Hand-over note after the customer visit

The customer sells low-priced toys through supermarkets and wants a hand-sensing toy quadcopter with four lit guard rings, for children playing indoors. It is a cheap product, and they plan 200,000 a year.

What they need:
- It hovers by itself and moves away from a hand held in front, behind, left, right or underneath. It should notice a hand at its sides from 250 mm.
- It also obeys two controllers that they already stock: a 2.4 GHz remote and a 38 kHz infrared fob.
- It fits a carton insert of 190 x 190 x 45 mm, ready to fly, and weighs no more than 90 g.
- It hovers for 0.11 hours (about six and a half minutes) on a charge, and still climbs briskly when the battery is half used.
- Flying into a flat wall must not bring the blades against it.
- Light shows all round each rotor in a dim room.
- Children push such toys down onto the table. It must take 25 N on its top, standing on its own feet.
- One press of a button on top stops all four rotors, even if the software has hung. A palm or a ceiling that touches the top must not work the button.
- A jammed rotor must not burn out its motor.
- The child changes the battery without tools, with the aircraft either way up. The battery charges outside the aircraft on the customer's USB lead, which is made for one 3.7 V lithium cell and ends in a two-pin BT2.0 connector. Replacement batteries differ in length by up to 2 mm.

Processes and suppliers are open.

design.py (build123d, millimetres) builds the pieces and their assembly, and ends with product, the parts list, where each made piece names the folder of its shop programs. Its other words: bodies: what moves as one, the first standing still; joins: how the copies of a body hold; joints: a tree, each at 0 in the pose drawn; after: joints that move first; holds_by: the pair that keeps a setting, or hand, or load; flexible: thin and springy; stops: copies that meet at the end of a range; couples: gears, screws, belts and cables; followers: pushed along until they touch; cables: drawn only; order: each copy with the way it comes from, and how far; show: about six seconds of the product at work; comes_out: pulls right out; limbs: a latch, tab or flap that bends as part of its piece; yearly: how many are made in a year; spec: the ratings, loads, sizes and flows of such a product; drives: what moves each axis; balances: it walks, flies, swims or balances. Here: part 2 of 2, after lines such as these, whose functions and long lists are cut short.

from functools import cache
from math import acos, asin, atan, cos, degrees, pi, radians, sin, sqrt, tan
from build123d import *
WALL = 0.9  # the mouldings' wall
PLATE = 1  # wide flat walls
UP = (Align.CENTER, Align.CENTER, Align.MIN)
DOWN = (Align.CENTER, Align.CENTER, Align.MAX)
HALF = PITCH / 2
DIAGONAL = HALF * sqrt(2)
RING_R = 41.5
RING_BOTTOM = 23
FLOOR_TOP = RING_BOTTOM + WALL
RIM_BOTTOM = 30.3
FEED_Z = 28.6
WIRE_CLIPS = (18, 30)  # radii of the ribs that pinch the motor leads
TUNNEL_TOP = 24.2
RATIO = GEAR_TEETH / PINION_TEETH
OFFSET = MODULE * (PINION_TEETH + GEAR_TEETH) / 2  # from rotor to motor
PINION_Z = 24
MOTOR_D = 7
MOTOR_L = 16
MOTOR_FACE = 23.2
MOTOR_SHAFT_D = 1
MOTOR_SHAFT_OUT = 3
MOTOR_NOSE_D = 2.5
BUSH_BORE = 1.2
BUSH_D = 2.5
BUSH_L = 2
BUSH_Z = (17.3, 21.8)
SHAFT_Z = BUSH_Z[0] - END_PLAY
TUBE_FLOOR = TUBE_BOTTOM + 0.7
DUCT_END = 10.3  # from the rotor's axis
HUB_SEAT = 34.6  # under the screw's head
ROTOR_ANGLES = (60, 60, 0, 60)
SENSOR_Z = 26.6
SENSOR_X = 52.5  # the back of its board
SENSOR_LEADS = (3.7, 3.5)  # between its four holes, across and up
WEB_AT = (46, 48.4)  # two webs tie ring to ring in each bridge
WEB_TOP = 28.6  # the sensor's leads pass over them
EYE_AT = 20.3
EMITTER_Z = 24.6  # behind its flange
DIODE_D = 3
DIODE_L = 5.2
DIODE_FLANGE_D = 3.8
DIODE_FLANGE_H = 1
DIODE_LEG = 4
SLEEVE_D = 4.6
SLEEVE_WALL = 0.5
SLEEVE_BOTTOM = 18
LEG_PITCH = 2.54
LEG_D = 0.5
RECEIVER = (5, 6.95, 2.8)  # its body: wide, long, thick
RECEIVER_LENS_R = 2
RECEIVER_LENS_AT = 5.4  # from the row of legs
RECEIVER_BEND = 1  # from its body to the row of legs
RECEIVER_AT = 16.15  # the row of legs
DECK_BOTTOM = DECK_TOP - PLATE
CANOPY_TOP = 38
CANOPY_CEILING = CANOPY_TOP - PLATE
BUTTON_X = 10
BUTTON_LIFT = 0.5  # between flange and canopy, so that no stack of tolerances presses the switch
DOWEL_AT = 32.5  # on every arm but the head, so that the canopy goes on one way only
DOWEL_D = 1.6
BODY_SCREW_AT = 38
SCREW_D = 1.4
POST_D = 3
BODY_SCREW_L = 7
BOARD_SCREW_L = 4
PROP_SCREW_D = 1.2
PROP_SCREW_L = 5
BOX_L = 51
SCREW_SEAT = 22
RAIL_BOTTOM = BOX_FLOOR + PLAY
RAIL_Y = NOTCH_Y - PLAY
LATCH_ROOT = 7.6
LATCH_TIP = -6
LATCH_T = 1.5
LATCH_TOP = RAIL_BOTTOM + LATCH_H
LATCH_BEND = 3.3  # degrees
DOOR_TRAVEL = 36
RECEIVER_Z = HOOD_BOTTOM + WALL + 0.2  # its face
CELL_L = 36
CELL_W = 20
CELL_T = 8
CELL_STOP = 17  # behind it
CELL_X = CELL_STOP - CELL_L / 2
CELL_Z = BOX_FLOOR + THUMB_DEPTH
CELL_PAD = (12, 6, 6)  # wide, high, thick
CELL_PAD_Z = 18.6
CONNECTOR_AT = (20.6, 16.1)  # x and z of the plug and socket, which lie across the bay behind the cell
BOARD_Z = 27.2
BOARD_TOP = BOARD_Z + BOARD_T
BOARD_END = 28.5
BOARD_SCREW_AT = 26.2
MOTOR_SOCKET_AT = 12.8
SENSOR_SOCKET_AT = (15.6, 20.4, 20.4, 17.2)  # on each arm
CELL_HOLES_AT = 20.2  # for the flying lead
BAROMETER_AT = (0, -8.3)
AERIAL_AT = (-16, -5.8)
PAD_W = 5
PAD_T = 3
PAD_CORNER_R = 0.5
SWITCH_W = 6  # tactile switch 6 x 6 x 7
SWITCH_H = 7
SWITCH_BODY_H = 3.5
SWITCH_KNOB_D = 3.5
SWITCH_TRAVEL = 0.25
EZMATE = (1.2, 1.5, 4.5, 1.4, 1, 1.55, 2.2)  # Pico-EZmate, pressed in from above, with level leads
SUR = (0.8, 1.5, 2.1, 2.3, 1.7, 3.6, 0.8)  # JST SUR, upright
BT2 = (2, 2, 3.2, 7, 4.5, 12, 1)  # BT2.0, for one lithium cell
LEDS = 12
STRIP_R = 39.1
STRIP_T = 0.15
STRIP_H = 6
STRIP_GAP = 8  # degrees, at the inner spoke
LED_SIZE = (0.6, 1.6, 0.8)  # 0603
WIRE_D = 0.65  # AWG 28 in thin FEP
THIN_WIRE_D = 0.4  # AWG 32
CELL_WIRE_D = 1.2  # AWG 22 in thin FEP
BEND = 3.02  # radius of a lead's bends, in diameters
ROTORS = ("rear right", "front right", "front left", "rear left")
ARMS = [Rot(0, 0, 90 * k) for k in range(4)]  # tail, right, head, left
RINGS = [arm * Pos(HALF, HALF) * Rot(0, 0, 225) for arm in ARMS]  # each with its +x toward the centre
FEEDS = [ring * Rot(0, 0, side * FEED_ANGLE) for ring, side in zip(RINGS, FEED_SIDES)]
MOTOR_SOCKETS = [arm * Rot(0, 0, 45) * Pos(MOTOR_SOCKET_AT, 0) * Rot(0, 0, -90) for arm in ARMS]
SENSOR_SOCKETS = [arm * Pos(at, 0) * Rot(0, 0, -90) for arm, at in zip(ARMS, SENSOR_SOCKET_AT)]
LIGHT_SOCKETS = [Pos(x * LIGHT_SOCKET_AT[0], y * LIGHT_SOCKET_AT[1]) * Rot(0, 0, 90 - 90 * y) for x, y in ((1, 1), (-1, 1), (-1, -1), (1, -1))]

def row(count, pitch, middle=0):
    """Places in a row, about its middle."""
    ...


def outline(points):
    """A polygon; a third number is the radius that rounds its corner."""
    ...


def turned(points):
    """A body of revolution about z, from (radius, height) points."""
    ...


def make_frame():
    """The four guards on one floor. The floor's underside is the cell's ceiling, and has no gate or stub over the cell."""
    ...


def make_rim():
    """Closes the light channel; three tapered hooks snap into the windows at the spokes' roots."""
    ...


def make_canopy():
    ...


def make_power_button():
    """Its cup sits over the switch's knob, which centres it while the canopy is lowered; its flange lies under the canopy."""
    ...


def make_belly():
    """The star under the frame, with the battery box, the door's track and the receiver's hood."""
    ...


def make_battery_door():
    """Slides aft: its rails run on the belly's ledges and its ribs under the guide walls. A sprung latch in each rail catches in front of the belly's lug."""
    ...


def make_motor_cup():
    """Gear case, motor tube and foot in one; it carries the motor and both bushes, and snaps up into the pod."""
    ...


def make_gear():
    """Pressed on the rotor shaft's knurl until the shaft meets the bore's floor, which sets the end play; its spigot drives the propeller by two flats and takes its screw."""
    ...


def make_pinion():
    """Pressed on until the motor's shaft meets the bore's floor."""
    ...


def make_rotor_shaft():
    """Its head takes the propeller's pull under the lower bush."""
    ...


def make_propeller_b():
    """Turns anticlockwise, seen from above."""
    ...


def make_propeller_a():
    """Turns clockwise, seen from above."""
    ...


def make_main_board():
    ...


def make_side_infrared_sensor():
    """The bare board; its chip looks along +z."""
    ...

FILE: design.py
@cache
def make_emitter_sleeve():
    """Black tube from the board down past the diode's lens, so that no light reaches the receiver inside the body."""
    with BuildPart() as sleeve:
        with BuildSketch():
            Circle(SLEEVE_D / 2)
            Circle(SLEEVE_D / 2 - SLEEVE_WALL, mode=Mode.SUBTRACT)
        extrude(amount=BOARD_Z - SLEEVE_BOTTOM)
    return sleeve.part


@cache
def make_cell_pad():
    """Soft foam that keeps a cell of any usual length back against its stops."""
    with BuildPart() as pad:
        with BuildSketch():
            RectangleRounded(*CELL_PAD[:2], PAD_CORNER_R)
        extrude(amount=CELL_PAD[2])
    return pad.part


@cache
def make_barometer_pad():
    """Open-cell foam that keeps the rotors' wash off the pressure sensor."""
    with BuildPart() as pad:
        with BuildSketch():
            RectangleRounded(PAD_W, PAD_W, PAD_CORNER_R)
        extrude(amount=PAD_T)
    return pad.part


# Bought parts


@cache
def make_motor_can():
    with BuildPart() as can:
        Cylinder(MOTOR_D / 2, MOTOR_L, align=DOWN)
        fillet(can.edges().group_by(Axis.Z)[-1], 0.4)
        Cylinder(MOTOR_NOSE_D / 2, 0.5, align=UP)
        with Locations((0, 0, -MOTOR_L)):
            Cylinder(MOTOR_D / 2 - 0.5, 0.4, align=UP, mode=Mode.SUBTRACT)
        with PolarLocations(MOTOR_D * 0.3, 3, 90):
            Hole(0.35, 0.6)
        with Locations((0, 0, 0.5)):
            Hole(MOTOR_SHAFT_D / 2 + 0.03, MOTOR_L - 1)
    return can.part


@cache
def make_motor_shaft():
    with BuildPart() as shaft:
        with Locations((0, 0, MOTOR_SHAFT_OUT)):
            Cylinder(MOTOR_SHAFT_D / 2, MOTOR_SHAFT_OUT + MOTOR_L - 2, align=DOWN)
        chamfer(shaft.edges().group_by(Axis.Z)[-1], 0.1)
    return shaft.part


@cache
def make_bush():
    with BuildPart() as bush:
        Cylinder(BUSH_D / 2, BUSH_L, align=UP)
        Cylinder(BUSH_BORE / 2, BUSH_L, align=UP, mode=Mode.SUBTRACT)
        chamfer(bush.edges().filter_by(GeomType.CIRCLE), 0.12)
    return bush.part


@cache
def tapping_screw(d, length):
    """A pan-head tapping screw with a cross recess; the thread that it forms locks it."""
    head, high = 0.95 * d, 0.83 * d
    with BuildPart() as screw:
        add(turned([(0, -length), (0.1 * d, -length), (d / 2, 0.8 * d - length), (d / 2, 0), (head, 0), (head, 0.58 * high), (0.7 * head, high), (0, high)]))
        with Locations((0, 0, high)):
            for angle in (0, 90):
                Box(d, 0.22 * d, 0.6 * high, rotation=(0, 0, angle), align=DOWN, mode=Mode.SUBTRACT)
    return screw.part


def make_propeller_screw():
    return tapping_screw(PROP_SCREW_D, PROP_SCREW_L)


def make_board_screw():
    return tapping_screw(SCREW_D, BOARD_SCREW_L)


def make_body_screw():
    return tapping_screw(SCREW_D, BODY_SCREW_L)


@cache
def make_light_strip():
    """A flexible circuit, curled to the ring, with its LEDs facing outward; it lies loose under the rim."""
    with BuildPart() as strip:
        with BuildSketch(Plane.XZ.rotated((0, 0, STRIP_GAP / 2))):
            with Locations((STRIP_R, 0)):
                Rectangle(STRIP_T, STRIP_H, align=Align.MIN)
        revolve(axis=Axis.Z, revolution_arc=360 - STRIP_GAP)
        with Locations((0, 0, STRIP_H / 2)):
            with PolarLocations(STRIP_R + STRIP_T / 2 + LED_SIZE[0] / 2, LEDS, 180 / LEDS):
                Box(*LED_SIZE)
    return strip.part


@cache
def make_infrared_diode():
    """A 3 mm infrared diode; it looks along +z from the back of its flange."""
    with BuildPart() as diode:
        Cylinder(DIODE_D / 2, DIODE_L, align=UP)
        fillet(diode.edges().group_by(Axis.Z)[-1], DIODE_D / 2 - 0.1)
        Cylinder(DIODE_FLANGE_D / 2, DIODE_FLANGE_H, align=UP)
        with GridLocations(LEG_PITCH, 0, 2, 1):
            Cylinder(LEG_D / 2, DIODE_LEG, align=DOWN)
    return diode.part


@cache
def make_infrared_receiver():
    """A side-looking Minicast module with its legs bent square: it lies along +y and looks down from z = 0."""
    middle = RECEIVER[2] / 2
    with BuildPart() as receiver:
        with Locations((0, RECEIVER_BEND)):
            Box(*RECEIVER, align=(Align.CENTER, Align.MIN, Align.MIN))
        with Locations((0, RECEIVER_LENS_AT)):
            Sphere(RECEIVER_LENS_R)
        with Locations(*[(x, 0, middle) for x in row(3, LEG_PITCH)]):
            Cylinder(LEG_D / 2, BOARD_TOP + 0.5 - RECEIVER_Z - middle, align=UP)
            with Locations((0, -LEG_D / 2)):
                Box(LEG_D + 0.1, RECEIVER_BEND + LEG_D, LEG_D, align=(Align.CENTER, Align.MIN, Align.CENTER))
    return receiver.part


@cache
def make_socket(pins, kind):
    """A shroud that opens toward +z, with the slot that keys its plug."""
    pitch, end, width, high, deep, _, key = kind
    length = (pins - 1) * pitch + 2 * end
    with BuildPart() as socket:
        Box(length, width, high, align=UP)
        with Locations((0, 0, high)):
            Box(length - 0.9, width - 0.9, deep, align=DOWN, mode=Mode.SUBTRACT)
            with Locations((0, width / 2)):
                Box(key, 1.2, deep, align=DOWN, mode=Mode.SUBTRACT)
    return socket.part


@cache
def make_plug(pins, kind):
    pitch, end, width, high, deep, mated, key = kind
    length = (pins - 1) * pitch + 2 * end
    with BuildPart() as plug:
        with Locations((0, 0, high - deep)):
            Box(length - 0.87, width - 0.87, deep, align=UP)
            with Locations((0, width / 2 - 0.3)):
                Box(key - 0.2, 0.5, deep, align=UP)
        with Locations((0, 0, high)):  # its grip
            Box(length, width, mated - high, align=UP)
    return plug.part


@cache
def make_switch_body():
    side = SWITCH_W / 2
    leg = [(side - 0.3, 1), (side + 0.4, 1), (side + 0.4, 0), (side + 1.5, 0), (side + 1.5, 0.3), (side + 0.7, 0.3), (side + 0.7, 1.3), (side - 0.3, 1.3)]
    with BuildPart() as body:
        Box(SWITCH_W, SWITCH_W, SWITCH_BODY_H, align=UP)
        with Locations((0, 0, SWITCH_BODY_H)):
            Cylinder(SWITCH_KNOB_D / 2 + 0.1, 0.8 + SWITCH_TRAVEL, align=DOWN, mode=Mode.SUBTRACT)
            with GridLocations(4.6, 4.6, 2, 2):
                Cylinder(0.4, 0.2, align=UP)
        for y in row(2, 4.5):
            for way in (-1, 1):
                extrude(Plane.XZ.offset(y) * outline([(way * x, z) for x, z in leg]), amount=0.35, both=True)
    return body.part


@cache
def make_switch_knob():
    with BuildPart() as knob:
        with Locations((0, 0, SWITCH_H)):
            Cylinder(SWITCH_KNOB_D / 2, SWITCH_H - SWITCH_BODY_H + 0.8, align=DOWN)
        chamfer(knob.edges().group_by(Axis.Z)[-1], 0.15)
    return knob.part


@cache
def make_cell():
    with BuildPart() as cell:
        Box(CELL_L, CELL_W, CELL_T, align=UP)
        fillet(cell.edges().filter_by(Axis.X), 1.2)
        chamfer(cell.faces().sort_by(Axis.X)[0].edges(), 0.4)
    return cell.part


ROTOR_PLACES = [ring * Rot(0, 0, angle) for ring, angle in zip(RINGS, ROTOR_ANGLES)]
MOTOR_PLACES = [ring * Pos(OFFSET, 0, MOTOR_FACE) for ring in RINGS]
PINION_PLACES = [ring * Pos(OFFSET, 0, PINION_Z) * Rot(0, 0, -RATIO * angle) for ring, angle in zip(RINGS, ROTOR_ANGLES)]
ON_BOARD = Pos(0, 0, BOARD_TOP)
UNDER_BOARD = Pos(0, 0, BOARD_Z)
SWITCH_PLACE = ON_BOARD * Pos(BUTTON_X, 0) * Rot(0, 0, 90)
SENSOR_PLACE = Pos(SENSOR_X, 0, SENSOR_Z) * Rot(0, 90, 90)
CONNECTOR_PLACE = Pos(CONNECTOR_AT[0], -BT2[5] / 2, CONNECTOR_AT[1]) * Rot(-90, 0, 0)

if __name__ == "__main__":
    assembly = Compound(children=[
        Location() * make_frame(),  # Frame-1
        *[ring * Pos(0, 0, RIM_BOTTOM) * make_rim() for ring in RINGS],  # Rim
        *[ring * Pos(0, 0, FLOOR_TOP) * make_light_strip() for ring in RINGS],  # Light strip
        Location() * make_canopy(),  # Canopy-1
        Pos(BUTTON_X, 0, BOARD_TOP + SWITCH_H) * make_power_button(),  # Power button-1
        Location() * make_belly(),  # Belly-1
        Location() * make_battery_door(),  # Battery door-1
        *[ring * make_motor_cup() for ring in RINGS],  # Motor cup
        *[place * make_motor_can() for place in MOTOR_PLACES[0::2]],  # Motor can A
        *[place * make_motor_shaft() for place in MOTOR_PLACES[0::2]],  # Motor shaft A
        *[place * make_motor_can() for place in MOTOR_PLACES[1::2]],  # Motor can B
        *[place * make_motor_shaft() for place in MOTOR_PLACES[1::2]],  # Motor shaft B
        *[place * make_pinion() for place in PINION_PLACES],  # Pinion
        *[ring * Pos(0, 0, z) * make_bush() for z in BUSH_Z for ring in RINGS],  # Bush
        *[place * Pos(0, 0, SHAFT_Z) * make_rotor_shaft() for place in ROTOR_PLACES],  # Rotor shaft
        *[place * make_gear() for place in ROTOR_PLACES],  # Gear
        ROTOR_PLACES[0] * make_propeller_a(),  # Black propeller A-1
        ROTOR_PLACES[1] * make_propeller_b(),  # White propeller B-1
        ROTOR_PLACES[2] * make_propeller_a(),  # White propeller A-1
        ROTOR_PLACES[3] * make_propeller_b(),  # Black propeller B-1
        *[place * Pos(0, 0, HUB_SEAT) * make_propeller_screw() for place in ROTOR_PLACES],  # Propeller screw
        UNDER_BOARD * make_main_board(),  # Main board-1
        *[arm * ON_BOARD * Pos(BOARD_SCREW_AT, 0) * make_board_screw() for arm in ARMS],  # Board screw
        *[arm * Pos(BODY_SCREW_AT, 0, SCREW_SEAT) * Rot(180, 0, 0) * make_body_screw() for arm in ARMS],  # Body screw
        ON_BOARD * Pos(*BAROMETER_AT) * make_barometer_pad(),  # Barometer pad-1
        SWITCH_PLACE * make_switch_body(),  # Switch body-1
        SWITCH_PLACE * make_switch_knob(),  # Switch knob-1
        *[ON_BOARD * place * make_socket(2, EZMATE) for place in MOTOR_SOCKETS],  # Motor socket
        *[ON_BOARD * place * make_plug(2, EZMATE) for place in MOTOR_SOCKETS],  # Motor plug
        *[ON_BOARD * place * make_socket(2, SUR) for place in LIGHT_SOCKETS],  # Ring socket
        *[ON_BOARD * place * make_plug(2, SUR) for place in LIGHT_SOCKETS],  # Ring plug
        *[ON_BOARD * place * make_socket(4, SUR) for place in SENSOR_SOCKETS],  # Sensor socket
        *[ON_BOARD * place * make_plug(4, SUR) for place in SENSOR_SOCKETS],  # Sensor plug
        CONNECTOR_PLACE * make_socket(2, BT2),  # Cell socket-1
        CONNECTOR_PLACE * make_plug(2, BT2),  # Cell plug-1
        *[arm * SENSOR_PLACE * make_side_infrared_sensor() for arm in ARMS],  # Side infrared sensor
        Pos(0, -EYE_AT, EMITTER_Z) * Rot(180, 0, 0) * make_infrared_diode(),  # Floor infrared emitter-1
        Pos(0, -EYE_AT, SLEEVE_BOTTOM) * make_emitter_sleeve(),  # Emitter sleeve-1
        Pos(0, RECEIVER_AT, RECEIVER_Z) * make_infrared_receiver(),  # Infrared receiver-1
        Pos(CELL_X, 0, CELL_Z) * make_cell(),  # Cell-1
        Pos(PLATE + 0.05 - BOX_L / 2, 0, CELL_PAD_Z) * Rot(0, 90, 90) * make_cell_pad(),  # Cell pad-1
    ])


def lead(place, corners, d, colour):
    """A wire on the body, along straight runs whose corners are bent to a little over three diameters."""
    points = [(place * Pos(*p)).position for p in corners]
    ways = [(b - a).normalized() for a, b in zip(points, points[1:])]
    through = [(points[0], ways[0])]
    for corner, before, after in zip(points[1:], ways, ways[1:]):
        reach = BEND * d * tan(radians(before.get_angle(after)) / 2)
        through += [(corner - before * reach, before), (corner + after * reach, after)]
    through.append((points[-1], ways[-1]))
    through = [t for k, t in enumerate(through) if k == 0 or (t[0] - through[k - 1][0]).length > 0.15]
    return {"d": d, "finish": f"{colour} plastic", "through": [["body", list(p), list(way)] for p, way in through]}


PLUG_TOP = BOARD_TOP + SUR[5]
PLUG_LOOP = PLUG_TOP + 1.3  # where the thin leads turn down into their plugs


def motor_lead(ring, side, colour):
    """From the can's rear, up the cup's duct, along the inner spoke, under the ring and up through the board's notch."""
    rear, duct, low, high, run = MOTOR_FACE - MOTOR_L + 0.4, DUCT_END - 0.4, TUBE_FLOOR + 0.4, TUNNEL_TOP, (RING_BOTTOM + TUNNEL_TOP) / 2
    plug, pin, y, level = DIAGONAL - MOTOR_SOCKET_AT - EZMATE[2] / 2, side * EZMATE[0] / 2, side * WIRE_D / 2, BOARD_TOP + WALL
    start, rise = duct - 4.1, plug - 2.3
    return lead(ring, [(start, pin, rear), (start, pin, low), (duct, y, low), (duct, y, high), (WIRE_CLIPS[0], y, high), (WIRE_CLIPS[1], y, run), (rise, y, run),
                       (rise, pin, level), (plug, pin, level)], WIRE_D, colour)


def light_lead(feed, socket, side, colour):
    """From the strip's feed pads, through the ring's notch and over the board."""
    pin = side * SUR[0] / 2
    start = [feed * Pos(r, pin, FEED_Z) for r in (STRIP_R + STRIP_T, RING_R + 3)]
    end = [socket * Pos(pin, y, z) for y, z in ((3, FEED_Z + 1.4), (3, PLUG_LOOP), (0, PLUG_LOOP), (0, PLUG_TOP))]
    return lead(Location(), [tuple(place.position) for place in start + end], THIN_WIRE_D, colour)


def sensor_lead(arm, socket_at, side, tier, colour):
    """From the back of the sensor over the bridge's webs, down into the groove beside the boss, and over the board past its screw."""
    y, z = side * SENSOR_LEADS[0] / 2, SENSOR_Z + row(2, SENSOR_LEADS[1])[tier]
    floor, over, pin = FLOOR_TOP + 0.25 + tier * THIN_WIRE_D, BOARD_TOP + 0.3, side * (1.5 - tier) * SUR[0]
    neck, groove, wide = side * (1.2 + tier / 2), side * (POST_D / 2 + 0.45), side * (DOWEL_D / 2 + WALL + 0.5)
    lane, back, crest = wide - side * tier * (THIN_WIRE_D + 0.05), socket_at + 2.6, (WEB_TOP + DECK_BOTTOM) / 2
    return lead(arm, [(SENSOR_X, y, z), (SENSOR_X - 1.3, y, z), (WEB_AT[1] + 1.6 - tier, neck, crest), (WEB_AT[0] - 1.2, neck, crest), (HALF - 2 - tier / 4, side * 1.7, floor),
                      (BODY_SCREW_AT + 0.5, groove, floor), (DOWEL_AT + 0.5 + tier / 4, wide, floor), (BOARD_END + 0.8, lane, over), (back, lane, over),
                      (back, pin, PLUG_LOOP), (socket_at, pin, PLUG_LOOP), (socket_at, pin, PLUG_TOP)], THIN_WIRE_D, colour)


def connector_loop(x, way):
    """The first corners of a lead that leaves the socket's end (-1) or the plug's (1), and turns back over it."""
    end, z, r = way * BT2[5] / 2, CONNECTOR_AT[1], BEND * CELL_WIRE_D
    return [(x, end, z), (x, end + way * r, z), (x, end + way * r, z + 2 * r)]


def supply_lead(x, colour):
    """The board's flying lead, on which the socket comes out of the bay."""
    loop, hole = connector_loop(x, -1), x + CELL_HOLES_AT - CONNECTOR_AT[0]
    return lead(Location(), loop + [(hole, 0, loop[-1][2]), (hole, 0, BOARD_TOP)], CELL_WIRE_D, colour)


def cell_lead(x, y, colour):
    """From the plug back under the board's lead, and into the cell's end at y."""
    loop, z = connector_loop(x, 1), CELL_Z + CELL_T - 3
    return lead(Location(), loop + [(x, loop[0][1] - 1.4, loop[-1][2]), (x, -0.4, z), (x, y + 1.5, z), (CELL_STOP - 0.3, y, z)], CELL_WIRE_D, colour)


def aerial():
    """A quarter wave of wire, 31 long, that rises from the board and lies under the canopy's top."""
    (x, y), top = AERIAL_AT, CANOPY_CEILING - 1
    return lead(Location(), [(x, y, BOARD_TOP), (x, y, BOARD_TOP + 3.5), (x + 3, y / 2, top), (1.5, y / 2, top), (1.5, 4.5, top)], WIRE_D, "grey")


def each(name):
    return [f"{name}-{k}" for k in range(1, 5)]


GREEN = "#4cc238 plastic"
MOTOR = "coreless motor 7 x 16, knurled shaft 1 x 3, 3.7 V, 63000 rpm, 0.55 ohm, AWG 28 leads"
MOTOR_KINDS = {"A": f"{MOTOR}, anticlockwise (white plus, black minus)", "B": f"{MOTOR}, clockwise (red plus, blue minus)"}  # the gears turn each propeller the other way
MOTORS = ["A-1", "B-1", "A-2", "B-2"]
CONTACTS = "PA6 with tinned brass contacts"
SWITCH = "tactile switch 6 x 6 x 7, surface mount, 1.6 N"
PROPELLERS = ["Black propeller A-1", "White propeller B-1", "White propeller A-1", "Black propeller B-1"]
SPIN = (-1, 1, -1, 1)
ABOVE, BELOW = [0, 0, 1], [0, 0, -1]
LATCHES = {"right latch": 1, "left latch": -1}

product = {
    "name": "Hand-sensing LED quadcopter",
    "yearly": 200000,
    "pieces": {
        "Frame": {"folder": "frame", "material": "ABS", "finish": "#4cc238 translucent plastic"},
        "Rim": {"folder": "rim", "material": "ABS", "finish": "#14171a plastic"},
        "Canopy": {"folder": "canopy", "material": "ABS", "finish": GREEN},
        "Power button": {"folder": "power_button", "material": "ABS", "finish": GREEN},
        "Belly": {"folder": "belly", "material": "ABS", "finish": GREEN},
        "Battery door": {"folder": "battery_door", "material": "ABS", "finish": GREEN},
        "Motor cup": {"folder": "motor_cup", "material": "PA6", "finish": GREEN},
        "Black propeller A": {"folder": "propeller_a", "material": "PP", "finish": "#33353c plastic"},
        "White propeller A": {"folder": "propeller_a", "material": "PP", "finish": "white plastic"},
        "Black propeller B": {"folder": "propeller_b", "material": "PP", "finish": "#33353c plastic"},
        "White propeller B": {"folder": "propeller_b", "material": "PP", "finish": "white plastic"},
        "Gear": {"folder": "gear", "material": "acetal (POM)", "finish": "#2c8424 plastic"},
        "Pinion": {"folder": "pinion", "material": "PA6", "finish": "#2c8424 plastic"},
        "Rotor shaft": {"folder": "rotor_shaft", "material": "bolt steel 23MnB4", "finish": "steel"},
        "Main board": {"folder": "main_board", "material": "FR4", "finish": "green"},
        "Barometer pad": {"folder": "barometer_pad", "material": "foam", "finish": "dark grey foam"},
        "Cell pad": {"folder": "cell_pad", "material": "foam", "finish": "dark grey foam"},
        "Side infrared sensor": {"folder": "side_sensor", "material": "FR4", "finish": "black"},
        "Emitter sleeve": {"folder": "emitter_sleeve", "material": "rubber EPDM", "finish": "black rubber"},
        **{f"Motor can {kind}": {"bought": name, "material": "steel, nickel plated", "finish": "nickel", "grams": 2.5} for kind, name in MOTOR_KINDS.items()},
        **{f"Motor shaft {kind}": {"bought": name, "material": "stainless steel", "finish": "steel", "grams": 0.15} for kind, name in MOTOR_KINDS.items()},
        "Bush": {"bought": "sintered bronze bush 1.2 x 2.5 x 2", "material": "sintered bronze, oil-soaked", "finish": "bronze", "grams": 0.05},
        "Light strip": {"bought": "flexible LED light strip 6 x 240, 12 white 0603 LEDs with resistors, 3.7 V 0.2 W", "material": "polyimide and copper", "finish": "white plastic", "grams": 0.35, "flexible": True},
        "Floor infrared emitter": {"bought": "infrared diode 3 mm, 940 nm, 20 mA", "material": "epoxy", "finish": "#1c2440 plastic", "grams": 0.1},
        "Infrared receiver": {"bought": "infrared receiver module TSSP58038, 38 kHz, 2.5 to 5.5 V, Minicast, legs bent square", "material": "epoxy", "finish": "black plastic", "grams": 0.25},
        "Switch body": {"bought": SWITCH, "material": "PA6", "finish": "black plastic", "grams": 0.25},
        "Switch knob": {"bought": SWITCH, "material": "acetal (POM)", "finish": "grey plastic", "grams": 0.03},
        "Motor socket": {"bought": "Pico-EZmate 1.2 connector, surface-mount socket, 2 pins, 3 A", "material": CONTACTS, "finish": "ivory plastic", "grams": 0.06},
        "Motor plug": {"bought": "Pico-EZmate 1.2 connector, plug, 2 pins, 3 A on AWG 28", "material": CONTACTS, "finish": "black plastic", "grams": 0.04},
        "Ring socket": {"bought": "JST SUR 0.8 connector, surface-mount socket, 2 pins, 0.5 A", "material": CONTACTS, "finish": "ivory plastic", "grams": 0.03},
        "Ring plug": {"bought": "JST SUR 0.8 connector, plug, 2 pins, 0.5 A", "material": CONTACTS, "finish": "white plastic", "grams": 0.02},
        "Sensor socket": {"bought": "JST SUR 0.8 connector, surface-mount socket, 4 pins, 0.5 A", "material": CONTACTS, "finish": "ivory plastic", "grams": 0.05},
        "Sensor plug": {"bought": "JST SUR 0.8 connector, plug, 4 pins, 0.5 A", "material": CONTACTS, "finish": "white plastic", "grams": 0.03},
        "Cell socket": {"bought": "BT2.0 battery connector, socket on AWG 22 leads, 2 pins, 9 A", "material": CONTACTS, "finish": "ivory plastic", "grams": 0.15},
        "Cell plug": {"bought": "BT2.0 battery connector, plug on AWG 22 leads, 2 pins, 9 A", "material": CONTACTS, "finish": "white plastic", "grams": 0.12},
        "Cell": {"bought": "lithium polymer pouch cell 802035, 3.7 V, 500 mAh, 20 C, with protection board and thermistor", "material": "cell in aluminium foil", "finish": "aluminium", "grams": 11.5},
        "Propeller screw": {"bought": f"TAPPING {PROP_SCREW_D}x{PROP_SCREW_L}"},
        "Board screw": {"bought": f"TAPPING {SCREW_D}x{BOARD_SCREW_L}"},
        "Body screw": {"bought": f"TAPPING {SCREW_D}x{BODY_SCREW_L}"},
    },
    "bodies": {
        "body": ["Frame-1"],
        **{f"{name} rotor": [PROPELLERS[k], f"Gear-{k + 1}", f"Rotor shaft-{k + 1}", f"Propeller screw-{k + 1}"] for k, name in enumerate(ROTORS)},
        **{f"{name} motor": [f"Motor shaft {MOTORS[k]}", f"Pinion-{k + 1}"] for k, name in enumerate(ROTORS)},
        "button": ["Power button-1"],
        "switch": ["Switch knob-1"],
        "door": ["Battery door-1"],
    },
    "joins": [
        *[[*pair, "press"] for k, motor in enumerate(MOTORS, 1) for pair in (
            (f"Motor can {motor}", f"Motor cup-{k}"), (f"Pinion-{k}", f"Motor shaft {motor}"), (f"Gear-{k}", f"Rotor shaft-{k}"))],
        *[[f"{kind} plug-{k}", f"{kind} socket-{k}", "press"] for kind, count in (("Motor", 4), ("Ring", 4), ("Sensor", 4), ("Cell", 1)) for k in range(1, count + 1)],  # plugs hold by their sprung contacts
        *[[f"Bush-{k + 1}", f"Motor cup-{k % 4 + 1}", "press"] for k in range(8)],
        *[[copy, "Frame-1", "snap"] for copy in each("Rim") + each("Motor cup")],
        *[[copy, "Main board-1", "solder"] for copy in each("Motor socket") + each("Ring socket") + each("Sensor socket") + ["Switch body-1", "Floor infrared emitter-1", "Infrared receiver-1"]],
        ["Barometer pad-1", "Main board-1", "glue"],  # at its edge, clear of the sensor's port
        ["Cell pad-1", "Belly-1", "glue"],
        ["Emitter sleeve-1", "Floor infrared emitter-1", "press"],
        ["Canopy-1", "Frame-1", "press"],
    ],

    "joints": [
        *[{"name": f"{name} rotor", "type": "hinge", "on": "body", "moves": f"{name} rotor", "at": list((ring * Pos(0, 0, BUSH_Z[1])).position), "axis": [0, 0, spin]}
          for name, ring, spin in zip(ROTORS, RINGS, SPIN)],
        *[{"name": f"{name} motor", "type": "hinge", "on": "body", "moves": f"{name} motor", "at": list(place.position), "axis": [0, 0, spin]}
          for name, place, spin in zip(ROTORS, MOTOR_PLACES, SPIN)],
        {"name": "button", "type": "slide", "on": "body", "moves": "button", "at": [BUTTON_X, 0, CANOPY_TOP], "axis": BELOW, "range": [-BUTTON_LIFT, SWITCH_TRAVEL]},
        {"name": "switch", "type": "slide", "on": "body", "moves": "switch", "at": [BUTTON_X, 0, BOARD_TOP + SWITCH_H], "axis": BELOW, "range": [0, SWITCH_TRAVEL]},
        {"name": "door", "type": "slide", "on": "body", "moves": "door", "at": [0, 0, RAIL_BOTTOM], "axis": [1, 0, 0], "range": [0, DOOR_TRAVEL], "comes_out": True,
         "after": {name: LATCH_BEND for name in LATCHES}, "holds_by": ["Battery door-1", "Belly-1"]},  # no hand bends the latches first: their ramps do, at 7 to 14 N on the door
    ],
    "stops": [{"joint": "button", "at": -BUTTON_LIFT, "between": ["Power button-1", "Canopy-1"]},
              {"joint": "switch", "at": SWITCH_TRAVEL, "between": ["Switch knob-1", "Switch body-1"]},
              {"joint": "door", "at": 0, "between": ["Battery door-1", "Belly-1"]}],
    "limbs": [{"name": name, "of": "Battery door-1", "at": [LATCH_ROOT, side * (RAIL_Y - LATCH_T / 2), RAIL_BOTTOM], "axis": [0, 0, side], "range": [0, LATCH_BEND],
               "box": [[LATCH_TIP - 0.5, min(side * (RAIL_Y - LATCH_T - 0.3), side * (RAIL_Y + 1)), RAIL_BOTTOM - 0.1], [LATCH_ROOT, max(side * (RAIL_Y - LATCH_T - 0.3), side * (RAIL_Y + 1)), LATCH_TOP + 0.1]]}
              for name, side in LATCHES.items()],
    "followers": [{"joint": "switch", "between": ["Switch knob-1", "Power button-1"], "toward": -1}],
    "couples": [{"follows": f"{name} motor", "drive": f"{name} rotor", "ratio": -RATIO, "between": [f"Pinion-{k}", f"Gear-{k}"]} for k, name in enumerate(ROTORS, 1)],
    # The motor gives 0.55 mN m an ampere, through 2.8 to 1 at 90 %: rated at 1.5 A, peak at the 2.2 A to which its driver holds it.
    # A rotor hovers at 11,900 rpm on 1.6 mN m and 1.2 A; at full throttle on a charged cell it turns 14,500 rpm on 2.3 mN m and 1.7 A, and lifts 31 gf.
    "drives": [{"joint": f"{name} rotor", "by": [f"Motor can {motor}", f"Motor shaft {motor}"], "rated": 0.0019, "peak": 0.0029, "speed": 87000} for name, motor in zip(ROTORS, MOTORS)],
    "balances": True,
    # Rails: VBAT, 3.7 V from the cell through the BT2.0 pair (9 A) and the flying lead at J1, 4.4 A in hover and 7.2 A at full throttle (the cell's protection board cuts a short);
    # 3 V from the regulator U5, 50 mA, for the processor, the radio and all sensors. The button, which carries under 1 mA, turns U5 on and the processor holds it on; switched off, the cell gives 5 uA.
    # Stop: each press of the button resets the processor through Q6, whatever its program does; the gates fall to their pull-downs and the motors stop.
    # Motors: MOSFETs Q1 to Q4 (5 A) with flywheel diodes, sockets J2 to J5 (3 A), two leads each through the inner spoke. The shunts R1 to R4 are read in every pulse:
    # the pulse width is cut back above 2.2 A, and a motor that stays at that limit for 0.3 s is blocked, which stops all four.
    # Light strips: Q5 and Q7, 55 mA each strip, sockets J6 to J9, two leads each through the ring's notch.
    # Side infrared sensors: each sends and receives through its own window, out to 300 mm; 3 V, a clock and a data line of its own, sockets J10 to J13, four leads each along the bridge.
    # Floor emitter, its receiver (which also hears the fob), gyroscope, barometer, radio and power button stand on the main board.
    "cables": [
        *[motor_lead(ring, side, colour) for ring, spin in zip(RINGS, SPIN) for side, colour in zip((-1, 1), ("red", "blue") if spin > 0 else ("white", "black"))],
        *[sensor_lead(arm, at, *way) for arm, at in zip(ARMS, SENSOR_SOCKET_AT) for way in ((-1, 0, "yellow"), (-1, 1, "black"), (1, 1, "red"), (1, 0, "green"))],
        *[light_lead(feed, socket, side, colour) for feed, socket in zip(FEEDS, LIGHT_SOCKETS) for side, colour in ((-1, "red"), (1, "black"))],
        *[wire for x, y, colour in zip(row(2, BT2[0], CONNECTOR_AT[0]), (-5.6, -7.4), ("black", "red")) for wire in (supply_lead(x, colour), cell_lead(x, y, colour))],
        aerial(),
    ],
    "order": [
        {"put": ["Frame-1"]},
        *[step for k, motor in enumerate(MOTORS, 1) for step in (
            {"group": f"motor {k}", "steps": [{"put": [f"Motor can {motor}", f"Motor shaft {motor}"]}, {"put": [f"Pinion-{k}"], "from": ABOVE, "travel": 8}]},
            {"group": f"drive {k}", "steps": [
                {"put": [f"Motor cup-{k}"]},
                {"put": [f"Bush-{k}"], "from": BELOW, "travel": 20},
                {"put": [f"Bush-{k + 4}"], "from": ABOVE, "travel": 8},
                {"put": [f"@motor {k}"], "from": ABOVE, "travel": 22},
                {"put": [f"Rotor shaft-{k}"], "from": BELOW, "travel": 30},
                {"put": [f"Gear-{k}"], "from": ABOVE, "travel": 10}]},
            {"put": [f"@drive {k}"], "from": BELOW, "travel": 15})],
        {"put": each("Light strip"), "from": ABOVE, "travel": 10},
        {"put": each("Rim"), "from": ABOVE, "travel": 6},
        {"put": each("Side infrared sensor"), "from": ABOVE, "travel": 10},
        {"group": "board", "steps": [
            {"put": ["Main board-1"]},
            {"put": ["Switch body-1", "Switch knob-1"], "from": ABOVE, "travel": 8},
            {"put": each("Motor socket") + each("Ring socket") + each("Sensor socket"), "from": ABOVE, "travel": 8},
            {"put": ["Floor infrared emitter-1", "Infrared receiver-1"], "from": BELOW, "travel": 8},
            {"put": ["Emitter sleeve-1"], "from": BELOW, "travel": 12},
            {"put": ["Barometer pad-1"], "from": ABOVE, "travel": 8}]},
        {"put": ["@board"], "from": ABOVE, "travel": 22},
        {"put": each("Board screw"), "from": ABOVE, "travel": 12},
        {"put": each("Motor plug") + each("Ring plug") + each("Sensor plug"), "from": ABOVE, "travel": 8},
        {"put": ["Power button-1"], "from": ABOVE, "travel": 8},
        {"put": ["Canopy-1"], "from": ABOVE, "travel": 16},
        {"group": "belly", "steps": [{"put": ["Belly-1"]}, {"put": ["Cell pad-1"], "path": [[2, 0, 0], [0, 0, 12]]}]},
        {"put": ["@belly"], "from": BELOW, "travel": 26},
        {"put": each("Body screw"), "from": BELOW, "travel": 30},
        {"put": PROPELLERS, "from": ABOVE, "travel": 12},
        {"put": each("Propeller screw"), "from": ABOVE, "travel": 10},
        {"group": "connector", "steps": [{"put": ["Cell socket-1"]}, {"put": ["Cell plug-1"], "from": [0, 1, 0], "travel": 8}]},  # joined outside the bay, each half on its leads
        {"put": ["Cell-1"], "from": BELOW, "travel": 24},
        {"put": ["@connector"], "from": BELOW, "travel": 20},
        {"put": ["Battery door-1"], "from": [1, 0, 0], "travel": 110},
    ],
    "show": [
        {"move": {"button": SWITCH_TRAVEL}, "seconds": 0.4},
        {"light": True, "seconds": 0.4},
        {"move": {"button": 0}, "seconds": 0.3},
        {"move": {f"{name} rotor": 360 for name in ROTORS}, "seconds": 1.4},
        {"move": {f"{name} rotor": 2520 for name in ROTORS}, "seconds": 3.5, "steady": True},
    ],
    "spec": {
        "size": [170, 170, 38],
        "grams": 70,
        "volts": 3.7, "watts": 16, "run_hours": 0.11,
        "loads": [{"on": "Canopy-1", "newtons": 25, "way": BELOW, "at": [0, 0, CANOPY_TOP]}],  # a hand that presses it onto the table
    },
}
